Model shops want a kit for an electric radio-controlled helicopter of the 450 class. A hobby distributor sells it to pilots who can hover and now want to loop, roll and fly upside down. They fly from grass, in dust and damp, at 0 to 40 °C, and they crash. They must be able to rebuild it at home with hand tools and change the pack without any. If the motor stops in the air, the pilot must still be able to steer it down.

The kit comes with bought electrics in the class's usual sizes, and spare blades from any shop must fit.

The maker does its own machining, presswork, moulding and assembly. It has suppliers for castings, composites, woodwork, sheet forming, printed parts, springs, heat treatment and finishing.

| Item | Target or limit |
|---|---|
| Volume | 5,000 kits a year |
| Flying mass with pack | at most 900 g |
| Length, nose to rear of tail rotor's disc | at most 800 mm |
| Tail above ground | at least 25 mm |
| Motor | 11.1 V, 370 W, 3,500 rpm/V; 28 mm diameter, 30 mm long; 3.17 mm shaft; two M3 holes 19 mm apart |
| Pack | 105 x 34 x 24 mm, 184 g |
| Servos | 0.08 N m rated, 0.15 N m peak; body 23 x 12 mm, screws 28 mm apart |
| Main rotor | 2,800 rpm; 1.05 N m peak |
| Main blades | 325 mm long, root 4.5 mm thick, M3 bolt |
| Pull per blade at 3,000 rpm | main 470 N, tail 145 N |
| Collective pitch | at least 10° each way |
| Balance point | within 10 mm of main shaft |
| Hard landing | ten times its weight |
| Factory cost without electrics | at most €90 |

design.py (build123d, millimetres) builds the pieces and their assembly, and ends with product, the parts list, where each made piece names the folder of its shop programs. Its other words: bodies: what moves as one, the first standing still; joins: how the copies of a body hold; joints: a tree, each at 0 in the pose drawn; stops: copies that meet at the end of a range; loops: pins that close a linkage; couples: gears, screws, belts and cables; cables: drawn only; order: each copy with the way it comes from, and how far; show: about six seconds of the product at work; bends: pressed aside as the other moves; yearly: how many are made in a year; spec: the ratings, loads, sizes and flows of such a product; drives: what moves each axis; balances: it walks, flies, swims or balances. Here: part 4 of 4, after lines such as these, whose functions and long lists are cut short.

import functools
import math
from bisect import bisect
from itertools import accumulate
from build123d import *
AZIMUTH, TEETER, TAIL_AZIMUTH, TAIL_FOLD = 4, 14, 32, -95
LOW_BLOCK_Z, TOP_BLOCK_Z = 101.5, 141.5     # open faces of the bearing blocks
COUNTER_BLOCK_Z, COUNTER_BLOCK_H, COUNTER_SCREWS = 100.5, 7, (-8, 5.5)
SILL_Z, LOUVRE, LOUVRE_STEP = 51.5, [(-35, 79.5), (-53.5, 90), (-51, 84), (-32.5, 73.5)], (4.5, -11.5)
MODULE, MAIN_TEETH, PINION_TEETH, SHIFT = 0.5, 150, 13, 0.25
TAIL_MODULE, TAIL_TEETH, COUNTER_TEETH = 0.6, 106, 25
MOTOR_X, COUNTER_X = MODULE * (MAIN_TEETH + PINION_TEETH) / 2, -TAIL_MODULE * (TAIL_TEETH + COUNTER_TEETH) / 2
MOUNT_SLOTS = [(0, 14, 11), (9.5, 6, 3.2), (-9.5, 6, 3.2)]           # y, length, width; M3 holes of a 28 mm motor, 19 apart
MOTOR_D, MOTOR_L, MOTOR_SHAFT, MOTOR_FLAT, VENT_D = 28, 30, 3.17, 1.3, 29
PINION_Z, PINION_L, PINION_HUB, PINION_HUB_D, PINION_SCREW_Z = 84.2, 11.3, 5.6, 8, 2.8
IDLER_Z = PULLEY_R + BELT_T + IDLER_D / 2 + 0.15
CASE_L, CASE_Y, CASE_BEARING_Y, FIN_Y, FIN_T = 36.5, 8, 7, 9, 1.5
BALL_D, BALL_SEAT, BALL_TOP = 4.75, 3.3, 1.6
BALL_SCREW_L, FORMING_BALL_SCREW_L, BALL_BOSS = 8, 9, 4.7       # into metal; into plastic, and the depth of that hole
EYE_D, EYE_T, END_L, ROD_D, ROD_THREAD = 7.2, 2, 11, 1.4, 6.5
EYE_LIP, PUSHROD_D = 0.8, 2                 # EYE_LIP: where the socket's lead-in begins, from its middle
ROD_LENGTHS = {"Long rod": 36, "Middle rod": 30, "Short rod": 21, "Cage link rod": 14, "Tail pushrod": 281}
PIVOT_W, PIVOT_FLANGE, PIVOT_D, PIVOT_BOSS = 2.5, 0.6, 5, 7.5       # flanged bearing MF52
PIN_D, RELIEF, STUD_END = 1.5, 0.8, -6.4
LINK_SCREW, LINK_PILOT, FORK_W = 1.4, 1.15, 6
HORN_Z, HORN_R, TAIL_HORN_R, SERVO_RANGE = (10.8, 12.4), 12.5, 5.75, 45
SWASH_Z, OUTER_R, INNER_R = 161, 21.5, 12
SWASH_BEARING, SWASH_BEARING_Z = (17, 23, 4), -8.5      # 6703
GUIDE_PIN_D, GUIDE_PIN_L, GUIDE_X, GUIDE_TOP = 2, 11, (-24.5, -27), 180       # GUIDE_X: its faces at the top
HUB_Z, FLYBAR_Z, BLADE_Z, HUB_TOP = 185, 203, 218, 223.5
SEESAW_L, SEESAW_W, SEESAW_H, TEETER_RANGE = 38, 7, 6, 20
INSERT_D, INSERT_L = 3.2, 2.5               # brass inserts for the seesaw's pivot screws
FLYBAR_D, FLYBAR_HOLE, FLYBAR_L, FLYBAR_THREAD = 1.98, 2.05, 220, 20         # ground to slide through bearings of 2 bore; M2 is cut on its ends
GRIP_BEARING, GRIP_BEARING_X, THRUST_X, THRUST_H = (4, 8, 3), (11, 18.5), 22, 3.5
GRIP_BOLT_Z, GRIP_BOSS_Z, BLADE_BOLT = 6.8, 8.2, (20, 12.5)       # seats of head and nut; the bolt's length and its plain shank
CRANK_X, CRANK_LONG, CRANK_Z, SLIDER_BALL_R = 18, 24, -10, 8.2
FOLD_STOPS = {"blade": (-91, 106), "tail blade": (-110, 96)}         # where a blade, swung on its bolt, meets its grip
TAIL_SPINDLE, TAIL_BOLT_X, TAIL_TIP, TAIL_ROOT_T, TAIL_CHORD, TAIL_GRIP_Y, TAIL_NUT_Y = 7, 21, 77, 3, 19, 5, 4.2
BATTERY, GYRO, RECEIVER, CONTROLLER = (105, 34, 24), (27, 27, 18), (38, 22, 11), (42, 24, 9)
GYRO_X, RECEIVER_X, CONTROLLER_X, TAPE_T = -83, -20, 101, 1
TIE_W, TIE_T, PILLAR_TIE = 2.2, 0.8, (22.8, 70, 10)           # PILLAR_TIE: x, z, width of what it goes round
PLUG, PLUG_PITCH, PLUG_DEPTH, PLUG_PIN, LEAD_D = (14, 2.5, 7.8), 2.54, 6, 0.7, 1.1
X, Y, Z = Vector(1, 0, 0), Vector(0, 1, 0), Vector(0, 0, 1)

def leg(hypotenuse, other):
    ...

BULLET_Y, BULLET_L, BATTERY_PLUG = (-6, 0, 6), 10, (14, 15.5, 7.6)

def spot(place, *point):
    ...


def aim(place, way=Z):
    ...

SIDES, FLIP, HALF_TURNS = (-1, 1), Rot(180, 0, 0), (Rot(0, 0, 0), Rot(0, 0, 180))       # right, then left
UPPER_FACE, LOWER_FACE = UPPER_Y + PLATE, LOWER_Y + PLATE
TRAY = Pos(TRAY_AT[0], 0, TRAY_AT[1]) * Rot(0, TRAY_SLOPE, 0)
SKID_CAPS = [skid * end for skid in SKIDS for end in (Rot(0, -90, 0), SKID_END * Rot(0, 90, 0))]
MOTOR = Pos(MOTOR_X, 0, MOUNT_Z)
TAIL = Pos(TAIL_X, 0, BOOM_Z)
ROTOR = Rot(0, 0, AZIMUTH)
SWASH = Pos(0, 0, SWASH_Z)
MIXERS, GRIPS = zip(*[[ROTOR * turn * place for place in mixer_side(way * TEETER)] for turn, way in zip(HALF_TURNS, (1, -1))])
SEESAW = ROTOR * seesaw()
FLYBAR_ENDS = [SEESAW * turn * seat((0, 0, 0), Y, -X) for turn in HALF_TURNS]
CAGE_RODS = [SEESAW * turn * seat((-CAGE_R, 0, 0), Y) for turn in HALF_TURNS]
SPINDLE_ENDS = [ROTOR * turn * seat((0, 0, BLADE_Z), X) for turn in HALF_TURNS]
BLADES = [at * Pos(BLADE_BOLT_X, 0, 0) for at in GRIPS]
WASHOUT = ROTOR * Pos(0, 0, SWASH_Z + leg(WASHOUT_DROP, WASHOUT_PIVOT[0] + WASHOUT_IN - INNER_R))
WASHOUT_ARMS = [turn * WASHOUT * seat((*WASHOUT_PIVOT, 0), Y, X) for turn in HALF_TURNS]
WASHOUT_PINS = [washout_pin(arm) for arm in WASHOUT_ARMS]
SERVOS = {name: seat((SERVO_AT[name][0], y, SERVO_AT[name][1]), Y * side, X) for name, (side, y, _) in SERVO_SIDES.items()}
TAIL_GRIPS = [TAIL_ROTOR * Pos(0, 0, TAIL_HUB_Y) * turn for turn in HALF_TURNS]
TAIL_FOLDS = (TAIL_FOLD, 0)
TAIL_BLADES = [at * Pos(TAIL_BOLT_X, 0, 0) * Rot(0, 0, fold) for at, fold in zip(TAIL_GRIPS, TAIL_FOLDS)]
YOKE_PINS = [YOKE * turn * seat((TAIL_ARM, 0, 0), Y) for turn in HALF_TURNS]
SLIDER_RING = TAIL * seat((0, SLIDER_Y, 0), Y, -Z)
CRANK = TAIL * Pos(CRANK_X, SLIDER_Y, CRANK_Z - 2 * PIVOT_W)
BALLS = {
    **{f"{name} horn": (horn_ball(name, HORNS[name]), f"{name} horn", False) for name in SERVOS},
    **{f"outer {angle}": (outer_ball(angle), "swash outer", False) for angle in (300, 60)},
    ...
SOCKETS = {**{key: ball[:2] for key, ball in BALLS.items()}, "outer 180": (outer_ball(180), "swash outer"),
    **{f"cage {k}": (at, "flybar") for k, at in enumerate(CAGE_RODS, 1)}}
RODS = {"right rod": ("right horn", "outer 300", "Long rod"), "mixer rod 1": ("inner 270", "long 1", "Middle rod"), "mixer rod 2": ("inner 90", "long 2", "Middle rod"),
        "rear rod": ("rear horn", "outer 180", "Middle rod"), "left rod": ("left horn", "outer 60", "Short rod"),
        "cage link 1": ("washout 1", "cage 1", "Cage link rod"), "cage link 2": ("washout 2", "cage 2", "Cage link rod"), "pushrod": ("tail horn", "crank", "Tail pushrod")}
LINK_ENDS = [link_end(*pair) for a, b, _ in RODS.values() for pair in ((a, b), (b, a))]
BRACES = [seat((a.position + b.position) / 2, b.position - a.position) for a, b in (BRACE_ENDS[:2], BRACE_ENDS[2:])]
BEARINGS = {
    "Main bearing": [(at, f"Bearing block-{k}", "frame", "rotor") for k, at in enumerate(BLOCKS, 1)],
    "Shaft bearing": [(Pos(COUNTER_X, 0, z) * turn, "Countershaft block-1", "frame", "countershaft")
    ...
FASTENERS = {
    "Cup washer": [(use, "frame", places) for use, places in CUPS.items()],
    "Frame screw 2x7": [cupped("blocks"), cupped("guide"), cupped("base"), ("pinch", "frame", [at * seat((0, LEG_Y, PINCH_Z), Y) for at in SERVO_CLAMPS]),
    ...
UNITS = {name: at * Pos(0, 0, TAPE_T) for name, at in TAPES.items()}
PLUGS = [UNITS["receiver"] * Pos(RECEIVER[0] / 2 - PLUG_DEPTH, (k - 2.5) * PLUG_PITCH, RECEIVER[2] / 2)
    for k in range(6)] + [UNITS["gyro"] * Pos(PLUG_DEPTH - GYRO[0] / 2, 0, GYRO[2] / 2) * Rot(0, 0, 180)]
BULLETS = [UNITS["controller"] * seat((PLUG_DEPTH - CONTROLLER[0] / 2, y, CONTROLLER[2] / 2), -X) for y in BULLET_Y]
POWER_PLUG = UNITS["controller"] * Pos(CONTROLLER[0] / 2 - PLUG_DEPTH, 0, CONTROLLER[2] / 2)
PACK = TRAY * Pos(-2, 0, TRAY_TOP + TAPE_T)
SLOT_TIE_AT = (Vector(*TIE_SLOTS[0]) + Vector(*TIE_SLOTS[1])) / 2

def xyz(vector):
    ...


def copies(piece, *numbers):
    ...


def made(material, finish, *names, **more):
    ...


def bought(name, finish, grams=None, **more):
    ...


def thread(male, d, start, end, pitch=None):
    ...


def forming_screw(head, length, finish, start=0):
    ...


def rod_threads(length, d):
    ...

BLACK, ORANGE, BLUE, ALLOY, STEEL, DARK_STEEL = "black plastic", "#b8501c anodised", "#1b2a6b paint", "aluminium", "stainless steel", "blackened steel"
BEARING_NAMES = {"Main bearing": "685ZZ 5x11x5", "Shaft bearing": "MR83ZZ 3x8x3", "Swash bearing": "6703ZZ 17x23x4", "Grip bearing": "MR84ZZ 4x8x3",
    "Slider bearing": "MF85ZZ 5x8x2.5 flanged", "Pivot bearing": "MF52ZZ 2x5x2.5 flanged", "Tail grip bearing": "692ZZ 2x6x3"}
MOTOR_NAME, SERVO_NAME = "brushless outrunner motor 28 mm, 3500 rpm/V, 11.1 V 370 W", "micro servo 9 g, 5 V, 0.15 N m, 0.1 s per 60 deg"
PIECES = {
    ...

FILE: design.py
    **made("stainless steel 303", STEEL, "Guide pin", threads=[thread(True, 2, (0, 0, STUD_END), (0, 0, -BALL_SEAT - RELIEF))]),
    **made("stainless spring steel 301", STEEL, "Flybar",
        threads=[thread(True, 2, (0, 0, 0), (0, 0, FLYBAR_THREAD)), thread(True, 2, (0, 0, FLYBAR_L), (0, 0, FLYBAR_L - FLYBAR_THREAD))]),
    **{k: v for name, length in ROD_LENGTHS.items() if name != "Tail pushrod" for k, v in made("stainless steel 304", STEEL, name, threads=rod_threads(length, ROD_D)).items()},
    # The pushrod bows by up to 1.1 in its front guide as the servo's horn swings
    **made("stainless steel 304", STEEL, "Tail pushrod", flexible=True, threads=rod_threads(ROD_LENGTHS["Tail pushrod"], PUSHROD_D)),
    **made("spruce", BLUE, "Main blade"),
    **made("aluminium 5052-H32", BLUE, "Root plate"),
    **made("PETG", "white plastic", "Canopy", flexible=True),
    **made("PETG", "#15161a plastic", "Windscreen", flexible=True),
    "Motor stator": bought(MOTOR_NAME, ALLOY, 29, threads=[thread(False, 3, (0, y, 0), (0, y, -4.5)) for y, _, _ in MOUNT_SLOTS[1:]]),
    "Motor rotor": bought(MOTOR_NAME, "chrome", 26),
    "Pinion": bought("motor pinion, brass, 13 teeth, module 0.5, bore 3.17, for an M3 set screw", "brass", material="brass",
        threads=[thread(False, 3, (PINION_HUB_D / 2, 0, PINION_SCREW_Z), (MOTOR_SHAFT / 2, 0, PINION_SCREW_Z))]),
    "Servo case": bought(SERVO_NAME, "#1d2238 plastic", 8.5),
    "Servo output": bought(SERVO_NAME, "white plastic", threads=[thread(False, 2, (0, 0, HORN_Z[1] - 1.2), (0, 0, 5))]),
    "Servo horn": bought("splined servo horn, 21 teeth", "white plastic"),
    "One-way clutch": bought("drawn-cup roller clutch HF0612-R 6x10x12, knurled outside", "steel", 3),
    "Belt": bought("toothed belt MXL, 397 teeth, 3 wide", "black rubber", material="rubber"),
    "Battery": bought("LiPo battery pack 3S 11.1 V 2200 mAh 20C, with balance plug", "#2b57b8 plastic", 184),
    "Battery strap": bought("hook-and-loop strap 12 mm", "black fabric", material="fabric"),
    "Battery pad": bought("self-adhesive hook-and-loop pad 40x28", "black fabric", material="fabric"),
    **{name: bought("cable tie 2.2 x 80", BLACK, material="PA6", flexible=True) for name in ("Pillar tie", "Slot tie", "Rail tie")},
    "Gyro": bought("heading-hold gyro 5 V", "#20243a plastic", 16),
    "Receiver": bought("receiver 2.4 GHz, 6 channels, 5 V", BLACK, 12),
    "Speed controller": bought("brushless speed controller 11.1 V 30 A (40 A burst) with 5 V 2 A regulator and low-voltage cut-off", "red plastic", 27),
    "Foam tape": bought("double-sided foam tape 24x20x1", "dark grey foam", material="foam"),
    "Servo plug": bought("servo plug, 3 pins at 2.54", BLACK),
    "Bullet plug": bought("bullet connector 3.5 mm 40 A", "gold", material="brass"),
    "Battery plug": bought("XT60 battery plug 60 A", "yellow plastic", 3),
    "Grommet": bought("rubber grommet 3 x 6 x 9", "black rubber", material="rubber"),
    **{f"{name} {ring}": bought(f"ball bearing {size}", "steel", material="steel") for name, size in BEARING_NAMES.items() for ring in ("outer", "inner")},
    **{name: bought("thrust ball bearing F4-8M 4x8x3.5", "steel", material="steel") for name in ("Thrust cage", "Thrust race")},
    **{name: bought("thrust ball bearing F2-6M 2x6x3, rated above 145 N", "steel", material="steel") for name in ("Tail thrust cage", "Tail thrust race")},
    "Cup washer": bought("finishing cup washer M2", ALLOY, material="aluminium"),
    **{f"Frame screw 2x{n}": forming_screw("socket head", n, DARK_STEEL) for n in (7, 10)},
    **{f"Forming screw 2x{n}": forming_screw("pan head", n, "zinc steel") for n in (8, 9, 10, 14, 16)},
    **{f"Cap screw M{d}x{n}": bought(f"ISO4762 M{d}x{n}", DARK_STEEL) for d, n in ((2, 6), (2, 8), (2, 12), (2, 14), (3, 6))},
    "Forming ball screw": forming_screw("small countersunk head", FORMING_BALL_SCREW_L, "zinc steel", -0.6),
    "Ball screw": bought("screw M2x8, small countersunk head", "zinc steel", material="steel", threads=[thread(True, 2, (0, 0, -0.6), (0, 0, -BALL_SCREW_L))]),
    "Blade bolt": bought("socket head blade bolt M3x20, class 12.9, with a plain shank", DARK_STEEL, material="steel",
        threads=[thread(True, 3, (0, 0, -BLADE_BOLT[1]), (0, 0, -BLADE_BOLT[0]))]),
    "Blade nut": {"bought": "ISO10511 M3"}, "Spindle screw": bought("ISO7380 M2.5x6", DARK_STEEL), "Spindle washer": {"bought": "ISO7089 M2.5"},
    **{f"Pan screw M2x{n}": {"bought": f"ISO7045 M2x{n}"} for n in (5, 6)},
    **{f"Set screw {size}": bought(f"ISO4026 {size}", DARK_STEEL) for size in ("M2x4", "M3x3")},
    "Insert": bought("knurled threaded insert M2 x 2.5", "brass", material="brass", threads=[thread(False, 2, (0, 0, INSERT_L), (0, 0, 0))]),
    "Servo nut": bought("square nut DIN 562 M2", "zinc steel", material="steel", threads=[thread(False, 2, (0, 0, 0), (0, 0, 1.2))]),
    "Nut M2": {"bought": "ISO4032 M2"}, "Tail blade nut": {"bought": "ISO10511 M2"}, "Washer M3": {"bought": "ISO7089 M3"},
    "Link screw": bought("thread-forming screw for plastics, pan head, 1.4 x 6", "zinc steel", material="steel",
        threads=[thread(True, LINK_SCREW, (0, 0, 0), (0, 0, -FORK_W), -0.45)]),
    "Link pin": bought("knurled pin 1.5 x 6", "steel", material="steel"), "Phasing pin": bought("pin 1.5 x 16, one end knurled", "steel", material="steel"),
        "Idler pin": {"bought": "ISO2338 2x10"},
}

# Each fastener's copy: its piece, use, body and place
FASTENED = [(f"{piece}-{k}", piece, *row) for piece, uses in FASTENERS.items() for k, row in enumerate([(use, body, at) for use, body, places in uses for at in places], 1)]
BALL = {key: f"Link ball-{k}" for k, key in enumerate(BALLS, 1)}
ROD = {name: f"{piece}-{[n for n in RODS if RODS[n][2] == piece].index(name) + 1}" for name, (_, _, piece) in RODS.items()}
ENDS = {**{name: copies("Link end", 2 * k + 1, 2 * k + 2) for k, name in enumerate(RODS)}, "pushrod": copies("Pushrod end", 1, 2)}
BOTH = (1, 2)
ROOT_PLATES = {k: copies("Root plate", 2 * k - 1, 2 * k) for k in BOTH}

BODIES = {
    "frame": [],
    "motor": ["Motor rotor-1", "Pinion-1"],
    "rotor": ["Main shaft-1", "Shaft collar-1", "Clutch sleeve-1", "Lock collar-1", "One-way clutch-1", "Spacer ring-1", "Main gear-1", "Tail drive gear-1", "Rotor hub-1",
        "Head button-1", "Feathering shaft-1",
              *copies("Damper", *BOTH), *copies("Damper spacer", *BOTH), *copies("Thrust race", *BOTH)],
    "countershaft": ["Countershaft-1", "Counter gear-1", "Pulley-1", "Pulley flange-1"],
    "tail rotor": ["Tail shaft-1", "Pulley-2", "Pulley flange-2", *copies("Pulley spacer", *BOTH), "Tail hub-1", *copies("Tail thrust race", *BOTH)],
    "idler": ["Belt idler-1"],
    **{f"{name} horn": [f"Servo output-{k}", f"Servo horn-{k}"] for k, name in enumerate(SERVOS, 1)},
    "swash ball": ["Swash ball-1"], "swash inner": ["Swash inner ring-1", "Swash liner-1"], "swash outer": ["Swash outer ring-1", "Guide pin-1"],
    "washout": ["Washout base-1", "Washout bush-1"], "seesaw": ["Seesaw-1", *copies("Lever spacer", *BOTH)],
    "flybar": ["Flybar-1", *(c for piece in ("Cage arm", "Cage collar", "Cage rod", "Flybar weight", "Paddle") for c in copies(piece, *BOTH))],
    "bellcrank": ["Bellcrank-1"], "slider ring": ["Slider ring-1"], "slider": ["Slider bush-1", "Pitch yoke-1"],
    **{f"{body} {k}": [f"{piece}-{k}" for piece in pieces] for k in BOTH for body, pieces in {
        "grip": ["Main grip", "Thrust shim", "Thrust cage"], "blade": ["Main blade", "Root bush", "Nose weight"], "mixer": ["Mixing lever"], "pitch link": ["Pitch link"],
        "washout arm": ["Washout arm"], "washout link": ["Washout link"],
        "tail grip": ["Tail grip", "Tail shim", "Tail thrust cage"], "tail blade": ["Tail blade"], "tail link": ["Tail link"]}.items()},
    **{name: [ROD[name], *ENDS[name]] for name in RODS},
}
for copy, _, _, body, _ in FASTENED:
    BODIES[body].append(copy)
for k in BOTH:
    BODIES[f"blade {k}"] += ROOT_PLATES[k]
for key, (_, body, _) in BALLS.items():
    BODIES[body].append(BALL[key])
for name, bearings in BEARINGS.items():
    for k, (_, _, outer, inner) in enumerate(bearings, 1):
        BODIES[outer].append(f"{name} outer-{k}")
        BODIES[inner].append(f"{name} inner-{k}")

JOINS = [
    *[[f"{name} outer-{k}", host, "glue" if name == "Swash bearing" else "press"] for name, bearings in BEARINGS.items() for k, (_, host, _, _) in enumerate(bearings, 1)],
    *[[*pair, "press"] for pair in (("One-way clutch-1", "Main gear-1"), ("Pulley-1", "Countershaft-1"), ("Pulley-2", "Tail shaft-1"),
        ("Washout bush-1", "Washout base-1"), ("Pitch yoke-1", "Slider bush-1"), ("Link pin-1", "Washout link-1"), ("Link pin-2", "Washout link-2"))],
    *[[*pair, "glue"] for pair in (("Swash bearing inner-1", "Swash inner ring-1"), ("Swash liner-1", "Swash inner ring-1"), ("Pulley flange-1", "Countershaft-1"),
        ("Pulley flange-2", "Tail shaft-1"), ("Rod guide-1", "Boom-1"), ("Rod guide-2", "Boom-1"), ("Windscreen-1", "Canopy-1"), ("Canopy clip-1", "Canopy-1"))],
    *[[copy, f"Main blade-{k}", "glue"] for k in BOTH for copy in (*ROOT_PLATES[k], f"Root bush-{k}", f"Nose weight-{k}")],
    *[[f"Root bush-{k}", plate, "glue"] for k in BOTH for plate in ROOT_PLATES[k]],
    ["Counter gear-1", "Countershaft-1", "overmould"], *[[f"Cage arm-{k}", f"Cage collar-{k}", "overmould"] for k in BOTH],
    *[[f"Servo horn-{k}", f"Servo output-{k}", "press"] for k in range(1, 5)],          # on a spline
    ["One-way clutch-1", "Clutch sleeve-1", "clamp"],           # only while the motor drives: when it stops, the rotor runs on in the clutch
    *[[f"{piece}-{k}", host, "press"] for k in BOTH for piece,
        host in (("Phasing pin", "Rotor hub-1"), ("Insert", "Seesaw-1"), ("Damper", "Rotor hub-1"), ("Damper", "Feathering shaft-1"))],
    *[[f"{piece}-{k}", f"{host}-{(k + 1) // 2}", how] for k in range(1, 5)
        for piece, host, how in (("Skid cap", "Skid", "glue"), ("Skid sleeve", "Skid", "press"), ("Brace end", "Brace", "glue"))],
    *[[clamp, "Boom-1", "clamp"] for clamp in (*copies("Boom clamp", *BOTH), *copies("Servo clamp", *BOTH), "Tail case right-1", "Tail case left-1", "Fin clamp-1",
        "Fin saddle-1")],
    *[[f"Foam tape-{k}", other, "glue"] for k, pair in enumerate((("Gyro-1", "Boom clamp-1"), ("Receiver-1", "Bottom plate-1"), ("Speed controller-1", "Bottom plate-1")), 1)
        for other in pair],
    *[[f"Servo plug-{k}", "Receiver-1" if k < 7 else "Gyro-1", "press"] for k in range(1, 8)],          # the plugs hold by their spring contacts
    *[[plug, "Speed controller-1", "press"] for plug in (*copies("Bullet plug", 1, 2, 3), "Battery plug-1")],
    ["Battery pad-1", "Battery tray-1", "glue"], ["Battery pad-1", "Battery-1", "glue"],          # its two halves part when the pack is changed
    ["Battery strap-1", "Battery-1", "tie"], ["Battery strap-1", "Battery tray-1", "tie"],
    ["Slot tie-1", "Upper plate-1", "tie"], ["Rail tie-1", "Lower plate-2", "tie"], *[[f"Pillar tie-{k}", f"Lower plate-{k}", "tie"] for k in BOTH],
]


def joint(name, kind, on, moves, place, axis=Z, **more):
    return {"name": name, "type": kind, "on": on, "moves": moves, "at": xyz(place.position), "axis": xyz(aim(place, axis)), **more}


def ball_loop(body, key):
    return {"between": [body, SOCKETS[key][1]], "type": "ball", "at": xyz(SOCKETS[key][0].position), "axis": xyz(aim(SOCKETS[key][0]))}


LINKS = {**{name: rod[:2] for name, rod in RODS.items()}, **{f"pitch link {k}": (f"short {k}", f"grip {k}") for k in BOTH}}
# The rotor turns clockwise seen from above, the tail rotor anticlockwise seen from the right.
# The joints without a range that lie in loops are set by the servos, through the links, within the limits set in transmitter and gyro:
#   swashplate 6 up and 5 down for 11 degrees of collective pitch; 15 degrees of tilt for 6 of cyclic pitch and 20 at the paddles; tail blades 20 degrees each way.
#   A servo needs its whole range only when collective and cyclic add up: the three together bring the washout against the hub at 13 degrees of pitch.
# Each fold: the body that it is on, its place, its angle as drawn, the grip, the blade, and what the grip's cheeks pinch
FOLDS = {**{f"blade {k}": (f"grip {k}", at, 0, f"Main grip-{k}", f"Main blade-{k}", ROOT_PLATES[k][0]) for k, at in enumerate(BLADES, 1)},
         **{f"tail blade {k}": (f"tail grip {k}", at, fold, f"Tail grip-{k}", *copies("Tail blade", k, k)) for k, at, fold in zip(BOTH, TAIL_BLADES, TAIL_FOLDS)}}
fold_range = lambda name: [stop - FOLDS[name][2] for stop in FOLD_STOPS[name[:-2]]]
JOINTS = [
    joint("main rotor", "hinge", "frame", "rotor", Pos(0, 0, TOP_BLOCK_Z - 2.5), -Z),
    joint("motor", "hinge", "frame", "motor", MOTOR * Pos(0, 0, -10), -Z),
    joint("countershaft", "hinge", "frame", "countershaft", Pos(COUNTER_X, 0, COUNTER_BLOCK_Z + 1.5), -Z),
    joint("tail rotor", "hinge", "frame", "tail rotor", TAIL * Pos(0, -CASE_BEARING_Y - 1.5, 0), Y),
    joint("idler", "hinge", "frame", "idler", TAIL * Pos(0, 0, IDLER_Z), Y),            # it touches the belt only if that lifts off the pulley
    *[joint(f"{name} servo", "hinge", "frame", f"{name} horn", SERVOS[name] * Pos(0, 0, 6), Z * way, range=[-SERVO_RANGE, SERVO_RANGE])
        for name, way in zip(SERVOS, (-1, 1, -1, 1))],
    joint("collective", "turn-slide", "rotor", "swash ball", SWASH),
    joint("cyclic", "ball", "swash ball", "swash inner", SWASH),
    joint("swash bearing", "hinge", "swash inner", "swash outer", SWASH * Pos(0, 0, SWASH_BEARING_Z + 2)),
    joint("washout", "slide", "rotor", "washout", WASHOUT),
    joint("teeter", "hinge", "rotor", "seesaw", SEESAW, X, range=[-TEETER_RANGE - TEETER, TEETER_RANGE - TEETER]),
    joint("paddle pitch", "hinge", "seesaw", "flybar", SEESAW, Y),
    joint("tail slider", "turn-slide", "tail rotor", "slider", SLIDER_RING),
    joint("slider bearing", "hinge", "slider", "slider ring", SLIDER_RING),
    joint("bellcrank", "hinge", "frame", "bellcrank", CRANK * Pos(0, 0, PIVOT_W)),
    *[j for k in BOTH for j in (
        joint(f"blade pitch {k}", "hinge", "rotor", f"grip {k}", GRIPS[k - 1] * Pos(GRIP_BEARING_X[0] + 1.5, 0, 0), -X),
        joint(f"mixer {k}", "hinge", "seesaw", f"mixer {k}", MIXERS[k - 1] * Pos(0, 0, PIVOT_W)),
        joint(f"washout arm {k}", "hinge", "washout", f"washout arm {k}", WASHOUT_ARMS[k - 1] * Pos(0, 0, PIVOT_W)),
        joint(f"washout link {k}", "hinge", f"washout arm {k}", f"washout link {k}", WASHOUT_PINS[k - 1]),
        joint(f"tail pitch {k}", "hinge", "tail rotor", f"tail grip {k}", TAIL_GRIPS[k - 1] * Pos(TAIL_SPINDLE + 1, 0, 0), X),
        joint(f"tail link {k}", "hinge", "slider", f"tail link {k}", YOKE_PINS[k - 1]))],
    *[joint(f"{name} fold", "hinge", on, name, at, range=fold_range(name), holds_by=[holder, root]) for name, (on, at, _, holder, _, root) in FOLDS.items()],
    *[joint(name, "ball", SOCKETS[a][1], name, SOCKETS[a][0]) for name, (a, _) in LINKS.items()],
]
LOOPS = [
    *[ball_loop(name, b) for name, (_, b) in LINKS.items()],
    *[ball_loop(f"washout link {k}", f"inner {angle}") for k, angle in zip(BOTH, (0, 180))],
    *[ball_loop(f"tail link {k}", f"tail grip {k}") for k in BOTH],
    {"between": ["frame", "swash outer"], "type": "slot", "at": [GUIDE_X[1], 0, SWASH_Z], "axis": [1, 0, 0], "along": [0, 0, 1]},
    {"between": ["bellcrank", "slider ring"], "type": "slot", "at": xyz(spot(SLIDER_RING, SLIDER_BALL_R, 0, 0)), "axis": [1, 0, 0], "along": [0, 0, 1]},
]


# Order of assembly
def put(names, way=None, travel=30, **more):
    return {"put": [names] if isinstance(names, str) else list(names), **({"from": xyz(way), "travel": travel} if way else {}), **more}


def group(name, first, *steps):
    return {"group": name, "steps": [put(first), *steps]}


def fasten(piece, use, side=0, travel=20):
    """A step for each direction from which the fasteners of that use go in; side keeps to the right or the left ones."""
    ways = {}
    for copy, kind, its_use, _, at in FASTENED:
        if (kind, its_use) == (piece, use) and at.position.Y * side >= 0:
            ways.setdefault(tuple(xyz(aim(at))), []).append(copy)
    return [put(names, Vector(way), travel) for way, names in ways.items()]


def cup_screws(piece, use, side):
    return [*fasten("Cup washer", use, side, 5), *fasten(piece, use, side)]


def bearing(name, *numbers, travel=6):
    return [put([f"{name} outer-{k}", f"{name} inner-{k}"], aim(BEARINGS[name][k - 1][0], -Z), travel) for k in numbers]


def ball(key):
    return [put(BALL[key], aim(BALLS[key][0]), 6), *fasten("Forming ball screw" if BALLS[key][2] else "Ball screw", key, travel=9)]


def rod(name):
    ends = [LINK_ENDS[2 * list(RODS).index(name) + k] for k in (0, 1)]
    return group(name, ROD[name], *[put(copy, aim(at, -X), 9) for copy, at in zip(ENDS[name], ends)])


def snap(name, travel=5):
    way = sum((aim(SOCKETS[key][0]) for key in RODS[name][:2]), Vector())
    return [rod(name), put("@" + name, way.normalized(), travel)]


def lever(name, copy, first_bearing, *balls, then=()):
    return group(name, copy, *bearing("Pivot bearing", first_bearing, first_bearing + 1), *(step for key in balls for step in ball(key)), *then)


def servo(name):
    k = list(SERVOS).index(name) + 1
    return put([f"Servo case-{k}", f"Servo output-{k}"], aim(SERVOS[name]) * (1 if k < 3 else -1), 40)


def horn(name):
    k = list(SERVOS).index(name) + 1
    return [group(f"{name} horn", f"Servo horn-{k}", *ball(f"{name} horn"), *fasten("Nut M2", name)), put(f"@{name} horn", aim(SERVOS[name]), 10),
        *fasten("Pan screw M2x6", name)]


def swash_servo(name):
    """On its plate, while both faces of that are free."""
    return [servo(name), *fasten("Pan screw M2x6", f"{name} lugs"), *fasten("Servo nut", name, travel=5), *horn(name)]


OUTWARD = [aim(end) for end in SPINDLE_ENDS]
TAIL_OUTWARD = [aim(at, X) for at in TAIL_GRIPS]
# Each screw that enters metal, and each plain nut, gets thread-locker. The blades' bolts are set by their lock nuts, so that the blades can just swing.
ORDER = [
    # the upper frame, built lying on its left plate
    put("Upper plate-2"), put("Canopy post-2", Y), *fasten("Cap screw M2x6", "canopy posts", 1), *swash_servo("left"),
    *[step for k in BOTH for step in (group(f"block {k}", f"Bearing block-{k}", *bearing("Main bearing", k)), put(f"@block {k}", -Y))],
    group("counter gear", "Countershaft-1", put("Counter gear-1", -Z, 6)),         # it is moulded on the shaft rather than pushed on
    group("countershaft", "Countershaft block-1", *bearing("Shaft bearing", 1, 2), put("@counter gear", -Z), put("Pulley-1", Z, 10)),
    put("@countershaft", -Y), put("Battery tray-1", -Y), *cup_screws("Frame screw 2x7", "blocks", 1),
    put("Boom clamp-2", -Y), put(copies("Cross post", 1, 2, 3, 4) + copies("Clamp post", 1, 2, 3, 4), -Y), *cup_screws("Cap screw M2x6", "posts", 1),
    # The belt is drawn through the boom on a hook, given its quarter turn, and laid on the front pulley while the frame is open.
    # The boom clamp's screws get their last turn when the tail is on and the boom has been pulled back to tension the belt.
    group("boom", "Boom-1", put(copies("Servo clamp", *BOTH), X, 70), put(copies("Rod guide", *BOTH), -X, 240)), put("@boom", -Y),
    put("Belt-1", in_place="threaded"), put("Pulley flange-1", Z, 10), put("Boom clamp-1", -Y),
    group("right plate", "Upper plate-1", put("Canopy post-1", -Y), *fasten("Cap screw M2x6", "canopy posts", -1), *swash_servo("right"), *swash_servo("rear")),
    put("@right plate", -Y), *cup_screws("Frame screw 2x7", "blocks", -1), *cup_screws("Cap screw M2x6", "posts", -1), *fasten("Frame screw 2x7", "pinch"),
    # gears and main shaft
    group("main gear", "Main gear-1", put("One-way clutch-1", Z, 15)),
    group("gears", "Clutch sleeve-1", put("Tail drive gear-1", -Z), put("Spacer ring-1", -Z), put("@main gear", -Z), put("Lock collar-1", -Z)),
    put("@gears", path=[[2, 0, 0], [0, -70, 0]]), put("Main shaft-1", Z, 70), *fasten("Cap screw M2x12", "gears"), *fasten("Nut M2", "gears"), put("Shaft collar-1", Z, 60),
        *fasten("Set screw M3x3", "collar"),
    # lower frame, motor and landing gear: each side lies uppermost while its spacers and plate go on
    put(copies("Frame spacer", 5, 6, 7, 8), Y), put("Lower plate-2", Y), *cup_screws("Cap screw M2x14", "tiers", 1),
    group("motor", ["Motor stator-1", "Motor rotor-1"], put("Pinion-1", Z), *fasten("Set screw M3x3", "pinion"), put("Motor mount-1", Z), *fasten("Washer M3", "motor"),
        *fasten("Cap screw M3x6", "motor")),
    put("@motor", -Z, 60), *cup_screws("Cap screw M2x6", "mount", 1),
    group("bottom plate", "Bottom plate-1", put(copies("Foam tape", 2, 3), Z), put(["Receiver-1", "Speed controller-1"], Z),
        *[put(f"Servo plug-{k}", X, 8) for k in range(1, 7)], put(copies("Bullet plug", 1, 2, 3), -X, 8)),
    put("@bottom plate", -Y, 60), put(copies("Frame spacer", 1, 2, 3, 4), -Y), put("Lower plate-1", -Y), *cup_screws("Cap screw M2x14", "tiers", -1),
    *cup_screws("Cap screw M2x6", "mount", -1), *cup_screws("Frame screw 2x7", "base", -1), *cup_screws("Frame screw 2x7", "base", 1),
    put(copies("Strut", *BOTH), -Z), *fasten("Forming screw 2x8", "struts"),
    *[step for k in BOTH for step in (group(f"skid {k}", f"Skid-{k}", put(f"Skid sleeve-{2 * k - 1}", -X, 160), put(f"Skid cap-{2 * k}", aim(SKID_CAPS[1]))),
        put(f"@skid {k}", X, 160), put(f"Skid sleeve-{2 * k}", -X), put(f"Skid cap-{2 * k - 1}", -X))],
    *fasten("Set screw M2x4", "skids", travel=5),
    # swashplate and washout
    group("swash outer", "Swash outer ring-1", *bearing("Swash bearing", 1), *ball("outer 300"), *ball("outer 60"), put("Guide pin-1", -X)),
    group("swash ball", "Swash liner-1", put("Swash ball-1", Z, 8)),
    group("swash", "Swash inner ring-1", put("@swash ball", -Z, 15), *(step for angle in (0, 180, 270, 90) for step in ball(f"inner {angle}")),
          *[put(f"Washout link-{k}", way, 6) for k, way in zip(BOTH, OUTWARD)], put("@swash outer", -Z, 15)),
    put("@swash", Z, 50), *snap("right rod"), *snap("left rod"), *snap("rear rod"), put("Swash guide-1", path=[[0, 0, 1.5], [-8, 0, 0], [0, 0, 30]]),
        *cup_screws("Frame screw 2x7", "guide", -1), *cup_screws("Frame screw 2x7", "guide", 1),
    group("washout", "Washout base-1", put("Washout bush-1", -Z, 10),
          *[step for k in BOTH for step in (lever(f"washout arm {k}", f"Washout arm-{k}", 7 + 2 * k, f"washout {k}"), put(f"@washout arm {k}", aim(WASHOUT_ARMS[k - 1])))],
              *fasten("Forming screw 2x9", "washout")),
    put("@washout", Z), *fasten("Link pin", "washout 1", travel=8), *fasten("Link pin", "washout 2", travel=8),
    # rotor head
    group("head", "Rotor hub-1", put(copies("Phasing pin", *BOTH), -Z, 6), group("seesaw", "Seesaw-1", *fasten("Insert", "seesaw", travel=4)),
        put("@seesaw", turn={"at": [0, 0, FLYBAR_Z], "axis": xyz(aim(SEESAW, X)), "angle": -TEETER}, path=[[0, 0, -1], xyz(aim(ROTOR, Y) * 30)]),
        *bearing("Pivot bearing", 1, 2, 3, 4), *fasten("Pan screw M2x5", "seesaw"),
          *[step for k in BOTH for step in (
              put(f"Lever spacer-{k}", OUTWARD[k - 1]), lever(f"mixer {k}", f"Mixing lever-{k}", 3 + 2 * k, f"long {k}", f"short {k}",
                  then=[put(f"Pitch link-{k}", -OUTWARD[k - 1], 5)]), put(f"@mixer {k}", OUTWARD[k - 1]))],
          *fasten("Forming screw 2x14", "mixers"),
          *[put(f"Damper-{k}", OUTWARD[k - 1], 6) for k in BOTH], put("Feathering shaft-1", OUTWARD[0], 50),
          *[step for k, way in zip(BOTH, OUTWARD) for step in (
              put(f"Damper spacer-{k}", way), group(f"grip {k}", f"Main grip-{k}", *bearing("Grip bearing", 2 * k - 1, 2 * k, travel=28), *ball(f"grip {k}")),
                  put(f"@grip {k}", way),
              put(f"Thrust shim-{k}", way), put([f"Thrust cage-{k}", f"Thrust race-{k}"], way))],
          *fasten("Spindle washer", "spindle"), *fasten("Spindle screw", "spindle", travel=26), put("Head button-1", Z), *fasten("Cap screw M2x8", "button")),
    put("@head", Z), *fasten("Cap screw M2x12", "hub"), *fasten("Nut M2", "hub", travel=3), rod("mixer rod 1"),
        put("@mixer rod 1", path=[xyz(aim(ROTOR, Vector(-1, -1.5, 0))), xyz(aim(ROTOR, Vector(1, -4, -4)))]), *snap("mixer rod 2"),
    put("Flybar-1", aim(FLYBAR_ENDS[0]), 140),
    *[step for k in BOTH for step in (rod(f"cage link {k}"), put(f"@cage link {k}", path=[xyz(aim(BALLS[f"washout {k}"][0]) * 3.6), xyz(OUTWARD[k - 1] * -20)]),
        put(f"Cage rod-{k}", aim(CAGE_RODS[k - 1]), 45))],
    *[step for k, end in zip(BOTH, FLYBAR_ENDS) for step in (       # each arm is moulded round its collar rather than pushed on
        group(f"cage arm {k}", f"Cage arm-{k}", put(f"Cage collar-{k}", aim(end), 8)), put(f"@cage arm {k}", aim(end), 100))],
    *fasten("Pan screw M2x6", "cage"), *fasten("Set screw M3x3", "cage", travel=5),
    # Each paddle lies on a gauge, parallel to the cage, while its nut is tightened against it.
    *[put(f"Flybar weight-{k}", aim(end), 100) for k, end in zip(BOTH, FLYBAR_ENDS)], *fasten("Nut M2", "paddles", travel=30),
    *[put(f"Paddle-{k}", aim(end), 100) for k, end in zip(BOTH, FLYBAR_ENDS)], *fasten("Set screw M3x3", "weights", travel=5),
    # tail: the pulley enters the belt's loop from the right, before its second flange
    group("right case", "Tail case right-1", put(["Shaft bearing outer-3", "Shaft bearing inner-3"], Y, 12),
        group("tail shaft", "Tail shaft-1", put("Pulley-2", Y, 18), put("Pulley spacer-1", -Y, 40)), put("@tail shaft", Y, 60)),
    put("@right case", -Y), put("Idler pin-1", Y, 14), put("Belt idler-1", Y, 14), put("Pulley flange-2", Y, 14), put("Pulley spacer-2", Y, 10),
    group("left case", "Tail case left-1", *bearing("Shaft bearing", 4, travel=12)), put("@left case", Y), *fasten("Forming screw 2x8", "case"), put("Vertical fin-1", Y),
        *fasten("Forming screw 2x16", "fin"),
    group("slider", "Slider ring-1", *bearing("Slider bearing", 1, 2), put("Slider bush-1", Y, 14), put("Pitch yoke-1", -Y, 8)),
    put("@slider", -Y), lever("bellcrank", "Bellcrank-1", 13), put("@bellcrank", -Z), *fasten("Forming screw 2x10", "crank"),
    put("Tail hub-1", -Y), *fasten("Set screw M3x3", "tail hub"), put(copies("Tail link", *BOTH), -Y, 20), *fasten("Link screw", "yoke", travel=20),
    *[step for k, way in zip(BOTH, TAIL_OUTWARD) for step in (group(f"tail grip {k}", f"Tail grip-{k}", *bearing("Tail grip bearing", k, travel=20), *ball(f"tail grip {k}"),
        *fasten("Tail blade nut", f"blade {k}", travel=4)), put(f"@tail grip {k}", way),
        put(f"Tail shim-{k}", way), put([f"Tail thrust cage-{k}", f"Tail thrust race-{k}"], way))],
    # these lock nuts are turned until the grips have no play and still turn freely
    *fasten("Tail blade nut", "spindles"),
    *[step for k, way in zip(BOTH, TAIL_OUTWARD) for step in (put(f"Tail blade-{k}", way), *fasten("Cap screw M2x12", f"blade {k}"))],
    put("Fin clamp-1", -Z), put("Fin saddle-1", Z), put("Horizontal fin-1", Z), *fasten("Forming screw 2x16", "stab"),
    servo("tail"), *fasten("Frame screw 2x7", "tail servo"), group("tail horn", "Servo horn-4", *fasten("Nut M2", "tail")), put("@tail horn", -Y),
        *fasten("Pan screw M2x6", "tail"),
    put("Tail pushrod-1", aim(LINK_ENDS[-1], -X), 340), put(ENDS["pushrod"][0], path=[xyz(aim(LINK_ENDS[-2], -X) * 8), [0, -20, 0]]),
        put(ENDS["pushrod"][1], aim(LINK_ENDS[-1], -X), 50), *ball("tail horn"), *ball("crank"),
    *[step for k, side in zip(BOTH, SIDES) for step in (
        group(f"brace {k}", f"Brace-{k}", put(f"Brace end-{2 * k - 1}", aim(BRACES[k - 1], -Z), 12), put(f"Brace end-{2 * k}", aim(BRACES[k - 1]), 12)),
            put(f"@brace {k}", Y * side), *cup_screws("Frame screw 2x10", "brace", side))],
    *fasten("Forming screw 2x8", "braces"),
    # gyro, blades, battery and canopy. The blades are bonded with epoxy, painted, and then paired by mass and balance point, within 0.05 g and 0.5 mm.
    put("Foam tape-1", Z), put("Gyro-1", Z), put("Servo plug-7", -X, 8),
    *[step for k, way, up in zip(BOTH, OUTWARD, map(aim, BLADES)) for step in (
        group(f"blade {k}", f"Main blade-{k}", put(f"Root bush-{k}", up, 6), put(ROOT_PLATES[k][0], up, 5), put(ROOT_PLATES[k][1], -up, 5), put(f"Nose weight-{k}", -up, 5)),
        put(f"@blade {k}", way), *fasten("Blade bolt", f"blade {k}", travel=22), *fasten("Blade nut", f"blade {k}", travel=8))],
    put(["Slot tie-1", "Rail tie-1", *copies("Pillar tie", *BOTH)], in_place="tied"), put("Battery pad-1", aim(TRAY)), put("Battery-1", aim(TRAY)),
        put("Battery strap-1", in_place="wound"), put("Battery plug-1", X, 8),
    group("canopy", "Canopy-1", put("Canopy clip-1", path=[[0, 0, 20], [-120, 0, 0]]), put("Windscreen-1", Vector(1, 0, 2).normalized()), put("Grommet-1", -Y, 6),
        put("Grommet-2", Y, 6)), put("@canopy", X, 200),
]


def cable(d, finish, *corners, bend=3):
    """On the frame, straight from corner to corner, and bent round each at a radius of so many diameters."""
    corners = [Vector(c) for c in corners]
    ways = [(b - a).normalized() for a, b in zip(corners, corners[1:])]
    through = [(corners[0], ways[0])]
    for corner, before, after in zip(corners[1:], ways, ways[1:]):
        reach = bend * d * math.tan(math.radians(before.get_angle(after) / 2))
        through += [(corner - before * reach, before), (corner + after * reach, after)]
    return {"d": d, "finish": finish, "through": [["frame", xyz(at), xyz(way)] for at, way in (*through, (corners[-1], ways[-1]))]}


def lead(plug, reach, *corners):
    """Minus, plus and signal side by side; from reach behind that plug they run straight to its pins."""
    run = cable(LEAD_D, None, *corners, *[spot(PLUGS[plug], PLUG[0] + x, 0, 0) for x in (reach, 0)], bend=4)["through"]
    across, steps = Z, [Z * PLUG_PITCH]
    for (_, _, way), (_, _, following) in zip(run[-2::-1], run[::-1]):
        halfway = (Vector(way) + Vector(following)).normalized()
        across -= halfway * 2 * across.dot(halfway)
        steps.insert(0, across * LEAD_D)
    return [{"d": LEAD_D, "finish": finish, "through": [["frame", xyz(Vector(at) + step * k), way] for (_, at, way), step in zip(run, steps)]}
            for k, finish in ((-1, "#4a2c18 plastic"), (0, "#c0281e plastic"), (1, "#e0761c plastic"))]


def rear_lead(channel, layer, start, jog):
    """Sideways at the x of jog, down to the tie on the right upper plate and through it in that layer, then behind the gears and over the receiver."""
    tie, y, z, over = -UPPER_FACE - (layer + 0.55) * 1.04 * LEAD_D, PLUGS[channel].position.Y, SLOT_TIE_AT.Y, 63
    aside = [(jog[0], start.Y, start.Z), *[(x, tie, start.Z) for x in (*jog[1:], -53)]]
    return lead(channel, 10.5, start, *aside, (-53, tie, z), (-66.3, tie, z), (-66.3, tie, 88), (-52, tie, over), (-40, tie, over), (-10, y, over), (17.5, y, over))


def front_lead(channel, side, start):
    """Out on that side, round the main gear, and through the tie on the lower plate."""
    x, tie, y = PILLAR_TIE[0], LOWER_FACE + 0.6 * LEAD_D, abs(PLUGS[channel].position.Y)
    corners = ((start.X, 15.5, start.Z), (38, 20, start.Z - 2), (48, 22, 104), (46, 21.5, 85), (x + 9, tie, 81), (x, tie, 79), (x, tie, 62), (12, tie, 62), (12, y, 62),
        (21, y, 62))
    return lead(channel, 14, start, *[(x, side * y, z) for x, y, z in corners])


def throttle_lead(channel):
    """Outside the left lower plate and tied to its sill, so that the plate lies between it and the motor's bell; then in over the receiver."""
    x, tie, y, z = CONTROLLER_X - CONTROLLER[0] / 2 + 6, LOWER_FACE + 1.6 * LEAD_D, PLUGS[channel].position.Y, SILL_Z - LEAD_D
    return lead(channel, 9, (x, CONTROLLER[1] / 2, z), (x, tie, z), (5, tie, z), (5, tie, 62), (5, y, 62), (16, y, 62))


# 11.1 V rail: the 3S pack (44 A) feeds the speed controller (30 A, 40 A in bursts) by 12 AWG silicone leads and the XT60 plug, which is also the main switch.
#   A flight pack has no fuse: the controller cuts back at low voltage, and the pack is charged outside the model, through its balance plug
#   Motor, 9 A in the hover and 33 A peak: three 14 AWG silicone leads from the controller's bullet plugs. It has no encoder or brake.
# 5 V rail: the controller's regulator (2 A) feeds the receiver through the throttle lead.
#   Right, left and rear servo (0.2 A each at work, 0.5 stalled; own potentiometer and driver): a three-wire lead each from the receiver.
#   Gyro (0.05 A): rudder and gain leads from the receiver. Tail servo (as the others): its lead plugs into the gyro, which passes the 5 V on.
# There is no stop button: throttle hold and loss of signal cut the motor in the controller.
CABLES = [
    *[cable(4.4, finish, *[spot(POWER_PLUG, BATTERY_PLUG[0] + x, y, 0) for x in (0, 31)], *[spot(PACK, BATTERY[0] + x, y, 20) for x in (14, 0)])
        for y, finish in ((3.6, "red rubber"), (-3.6, "black rubber"))],
    *[cable(3.5, finish, start, (65.4, y, start.Z), (65.4, y, end.Z), end) for plug, y, finish in zip(BULLETS, BULLET_Y, ("red rubber", "yellow rubber", "black rubber"))
      for start, end in [(spot(plug, 0, 0, BULLET_L), spot(MOTOR, leg(MOTOR_D / 2, y), y, -3.2))]],
    *front_lead(0, -1, spot(SERVOS["left"], -3.5, 0, -18)),
    *rear_lead(1, 2, spot(SERVOS["rear"], -5.9, 0, -15), [-53]),
    *rear_lead(2, 0, spot(UNITS["gyro"], GYRO[0] / 2, -7, 6), [-64, -60]),
    *rear_lead(3, 1, spot(UNITS["gyro"], GYRO[0] / 2, -2, 9), [-66.5, -60.5]),
    *throttle_lead(4),
    *front_lead(5, 1, spot(SERVOS["right"], -3.5, 0, -18)),
    *lead(6, 14, start := spot(SERVOS["tail"], -5.9, 0, -15), start - X * 7, (start.X - 7, 11, 121)),
]

product = {
    "name": "450-class RC helicopter",
    "yearly": 5000,
    "pieces": PIECES, "bodies": BODIES, "joins": JOINS, "joints": JOINTS, "loops": LOOPS,
    "stops": [{"joint": "teeter", "at": side * TEETER_RANGE - TEETER, "between": ["Seesaw-1", "Rotor hub-1"]} for side in SIDES]
             + [{"joint": f"{name} fold", "at": stop, "between": pair} for name, (_, _, _, *pair, _) in FOLDS.items() for stop in fold_range(name)],
    "couples": [{"follows": "motor", "drive": "main rotor", "ratio": -MAIN_TEETH / PINION_TEETH, "between": ["Pinion-1", "Main gear-1"]},
                {"follows": "countershaft", "drive": "main rotor", "ratio": -TAIL_TEETH / COUNTER_TEETH, "between": ["Counter gear-1", "Tail drive gear-1"]},
                {"follows": "tail rotor", "drive": "countershaft", "between": ["Pulley-2", "Pulley-1"], "belt": "Belt-1", "ratio": 1}],
    "drives": [{"joint": "main rotor", "by": ["Motor stator-1", "Motor rotor-1"], "rated": 0.8, "peak": 1.05, "speed": 16800},
               *[{"joint": f"{name} servo", "by": [f"Servo case-{k}", f"Servo output-{k}"], "rated": 0.08, "peak": 0.15, "speed": 600} for k, name in enumerate(SERVOS, 1)]],
    "bends": [["Tail pushrod-1", guide] for guide in copies("Rod guide", *BOTH)],
    "balances": True,
    "cables": CABLES, "order": ORDER,
    "show": [{"move": {"tail blade 1 fold": -TAIL_FOLD, "teeter": -TEETER}, "seconds": 0.8},
             {"move": {"right servo": -24, "left servo": -24, "rear servo": -24, "tail servo": 40}, "seconds": 0.8},
             {"move": {"right servo": 29, "left servo": 29, "rear servo": 29, "tail servo": -40}, "seconds": 1},
             {"move": {"right servo": -18, "left servo": 18, "rear servo": 0, "tail servo": 0}, "seconds": 0.8},
             {"move": {"right servo": 10, "left servo": 10, "rear servo": 10, "main rotor": 720}, "seconds": 3, "steady": True}],
    "spec": {"grams": 745, "volts": 11.1, "watts": 370,
             # the drive's peak torque, and each blade's pull at 3000 rpm
             "loads": [{"joint": "main rotor", "newton_metres": 1.05},
                 *[{"on": f"{piece}-2", "newtons": pull, "way": xyz(aim(at, X))}
                 for piece, pull, at in (("Main blade", 470, BLADES[1]), ("Tail blade", 145, TAIL_BLADES[1]))]]},
}
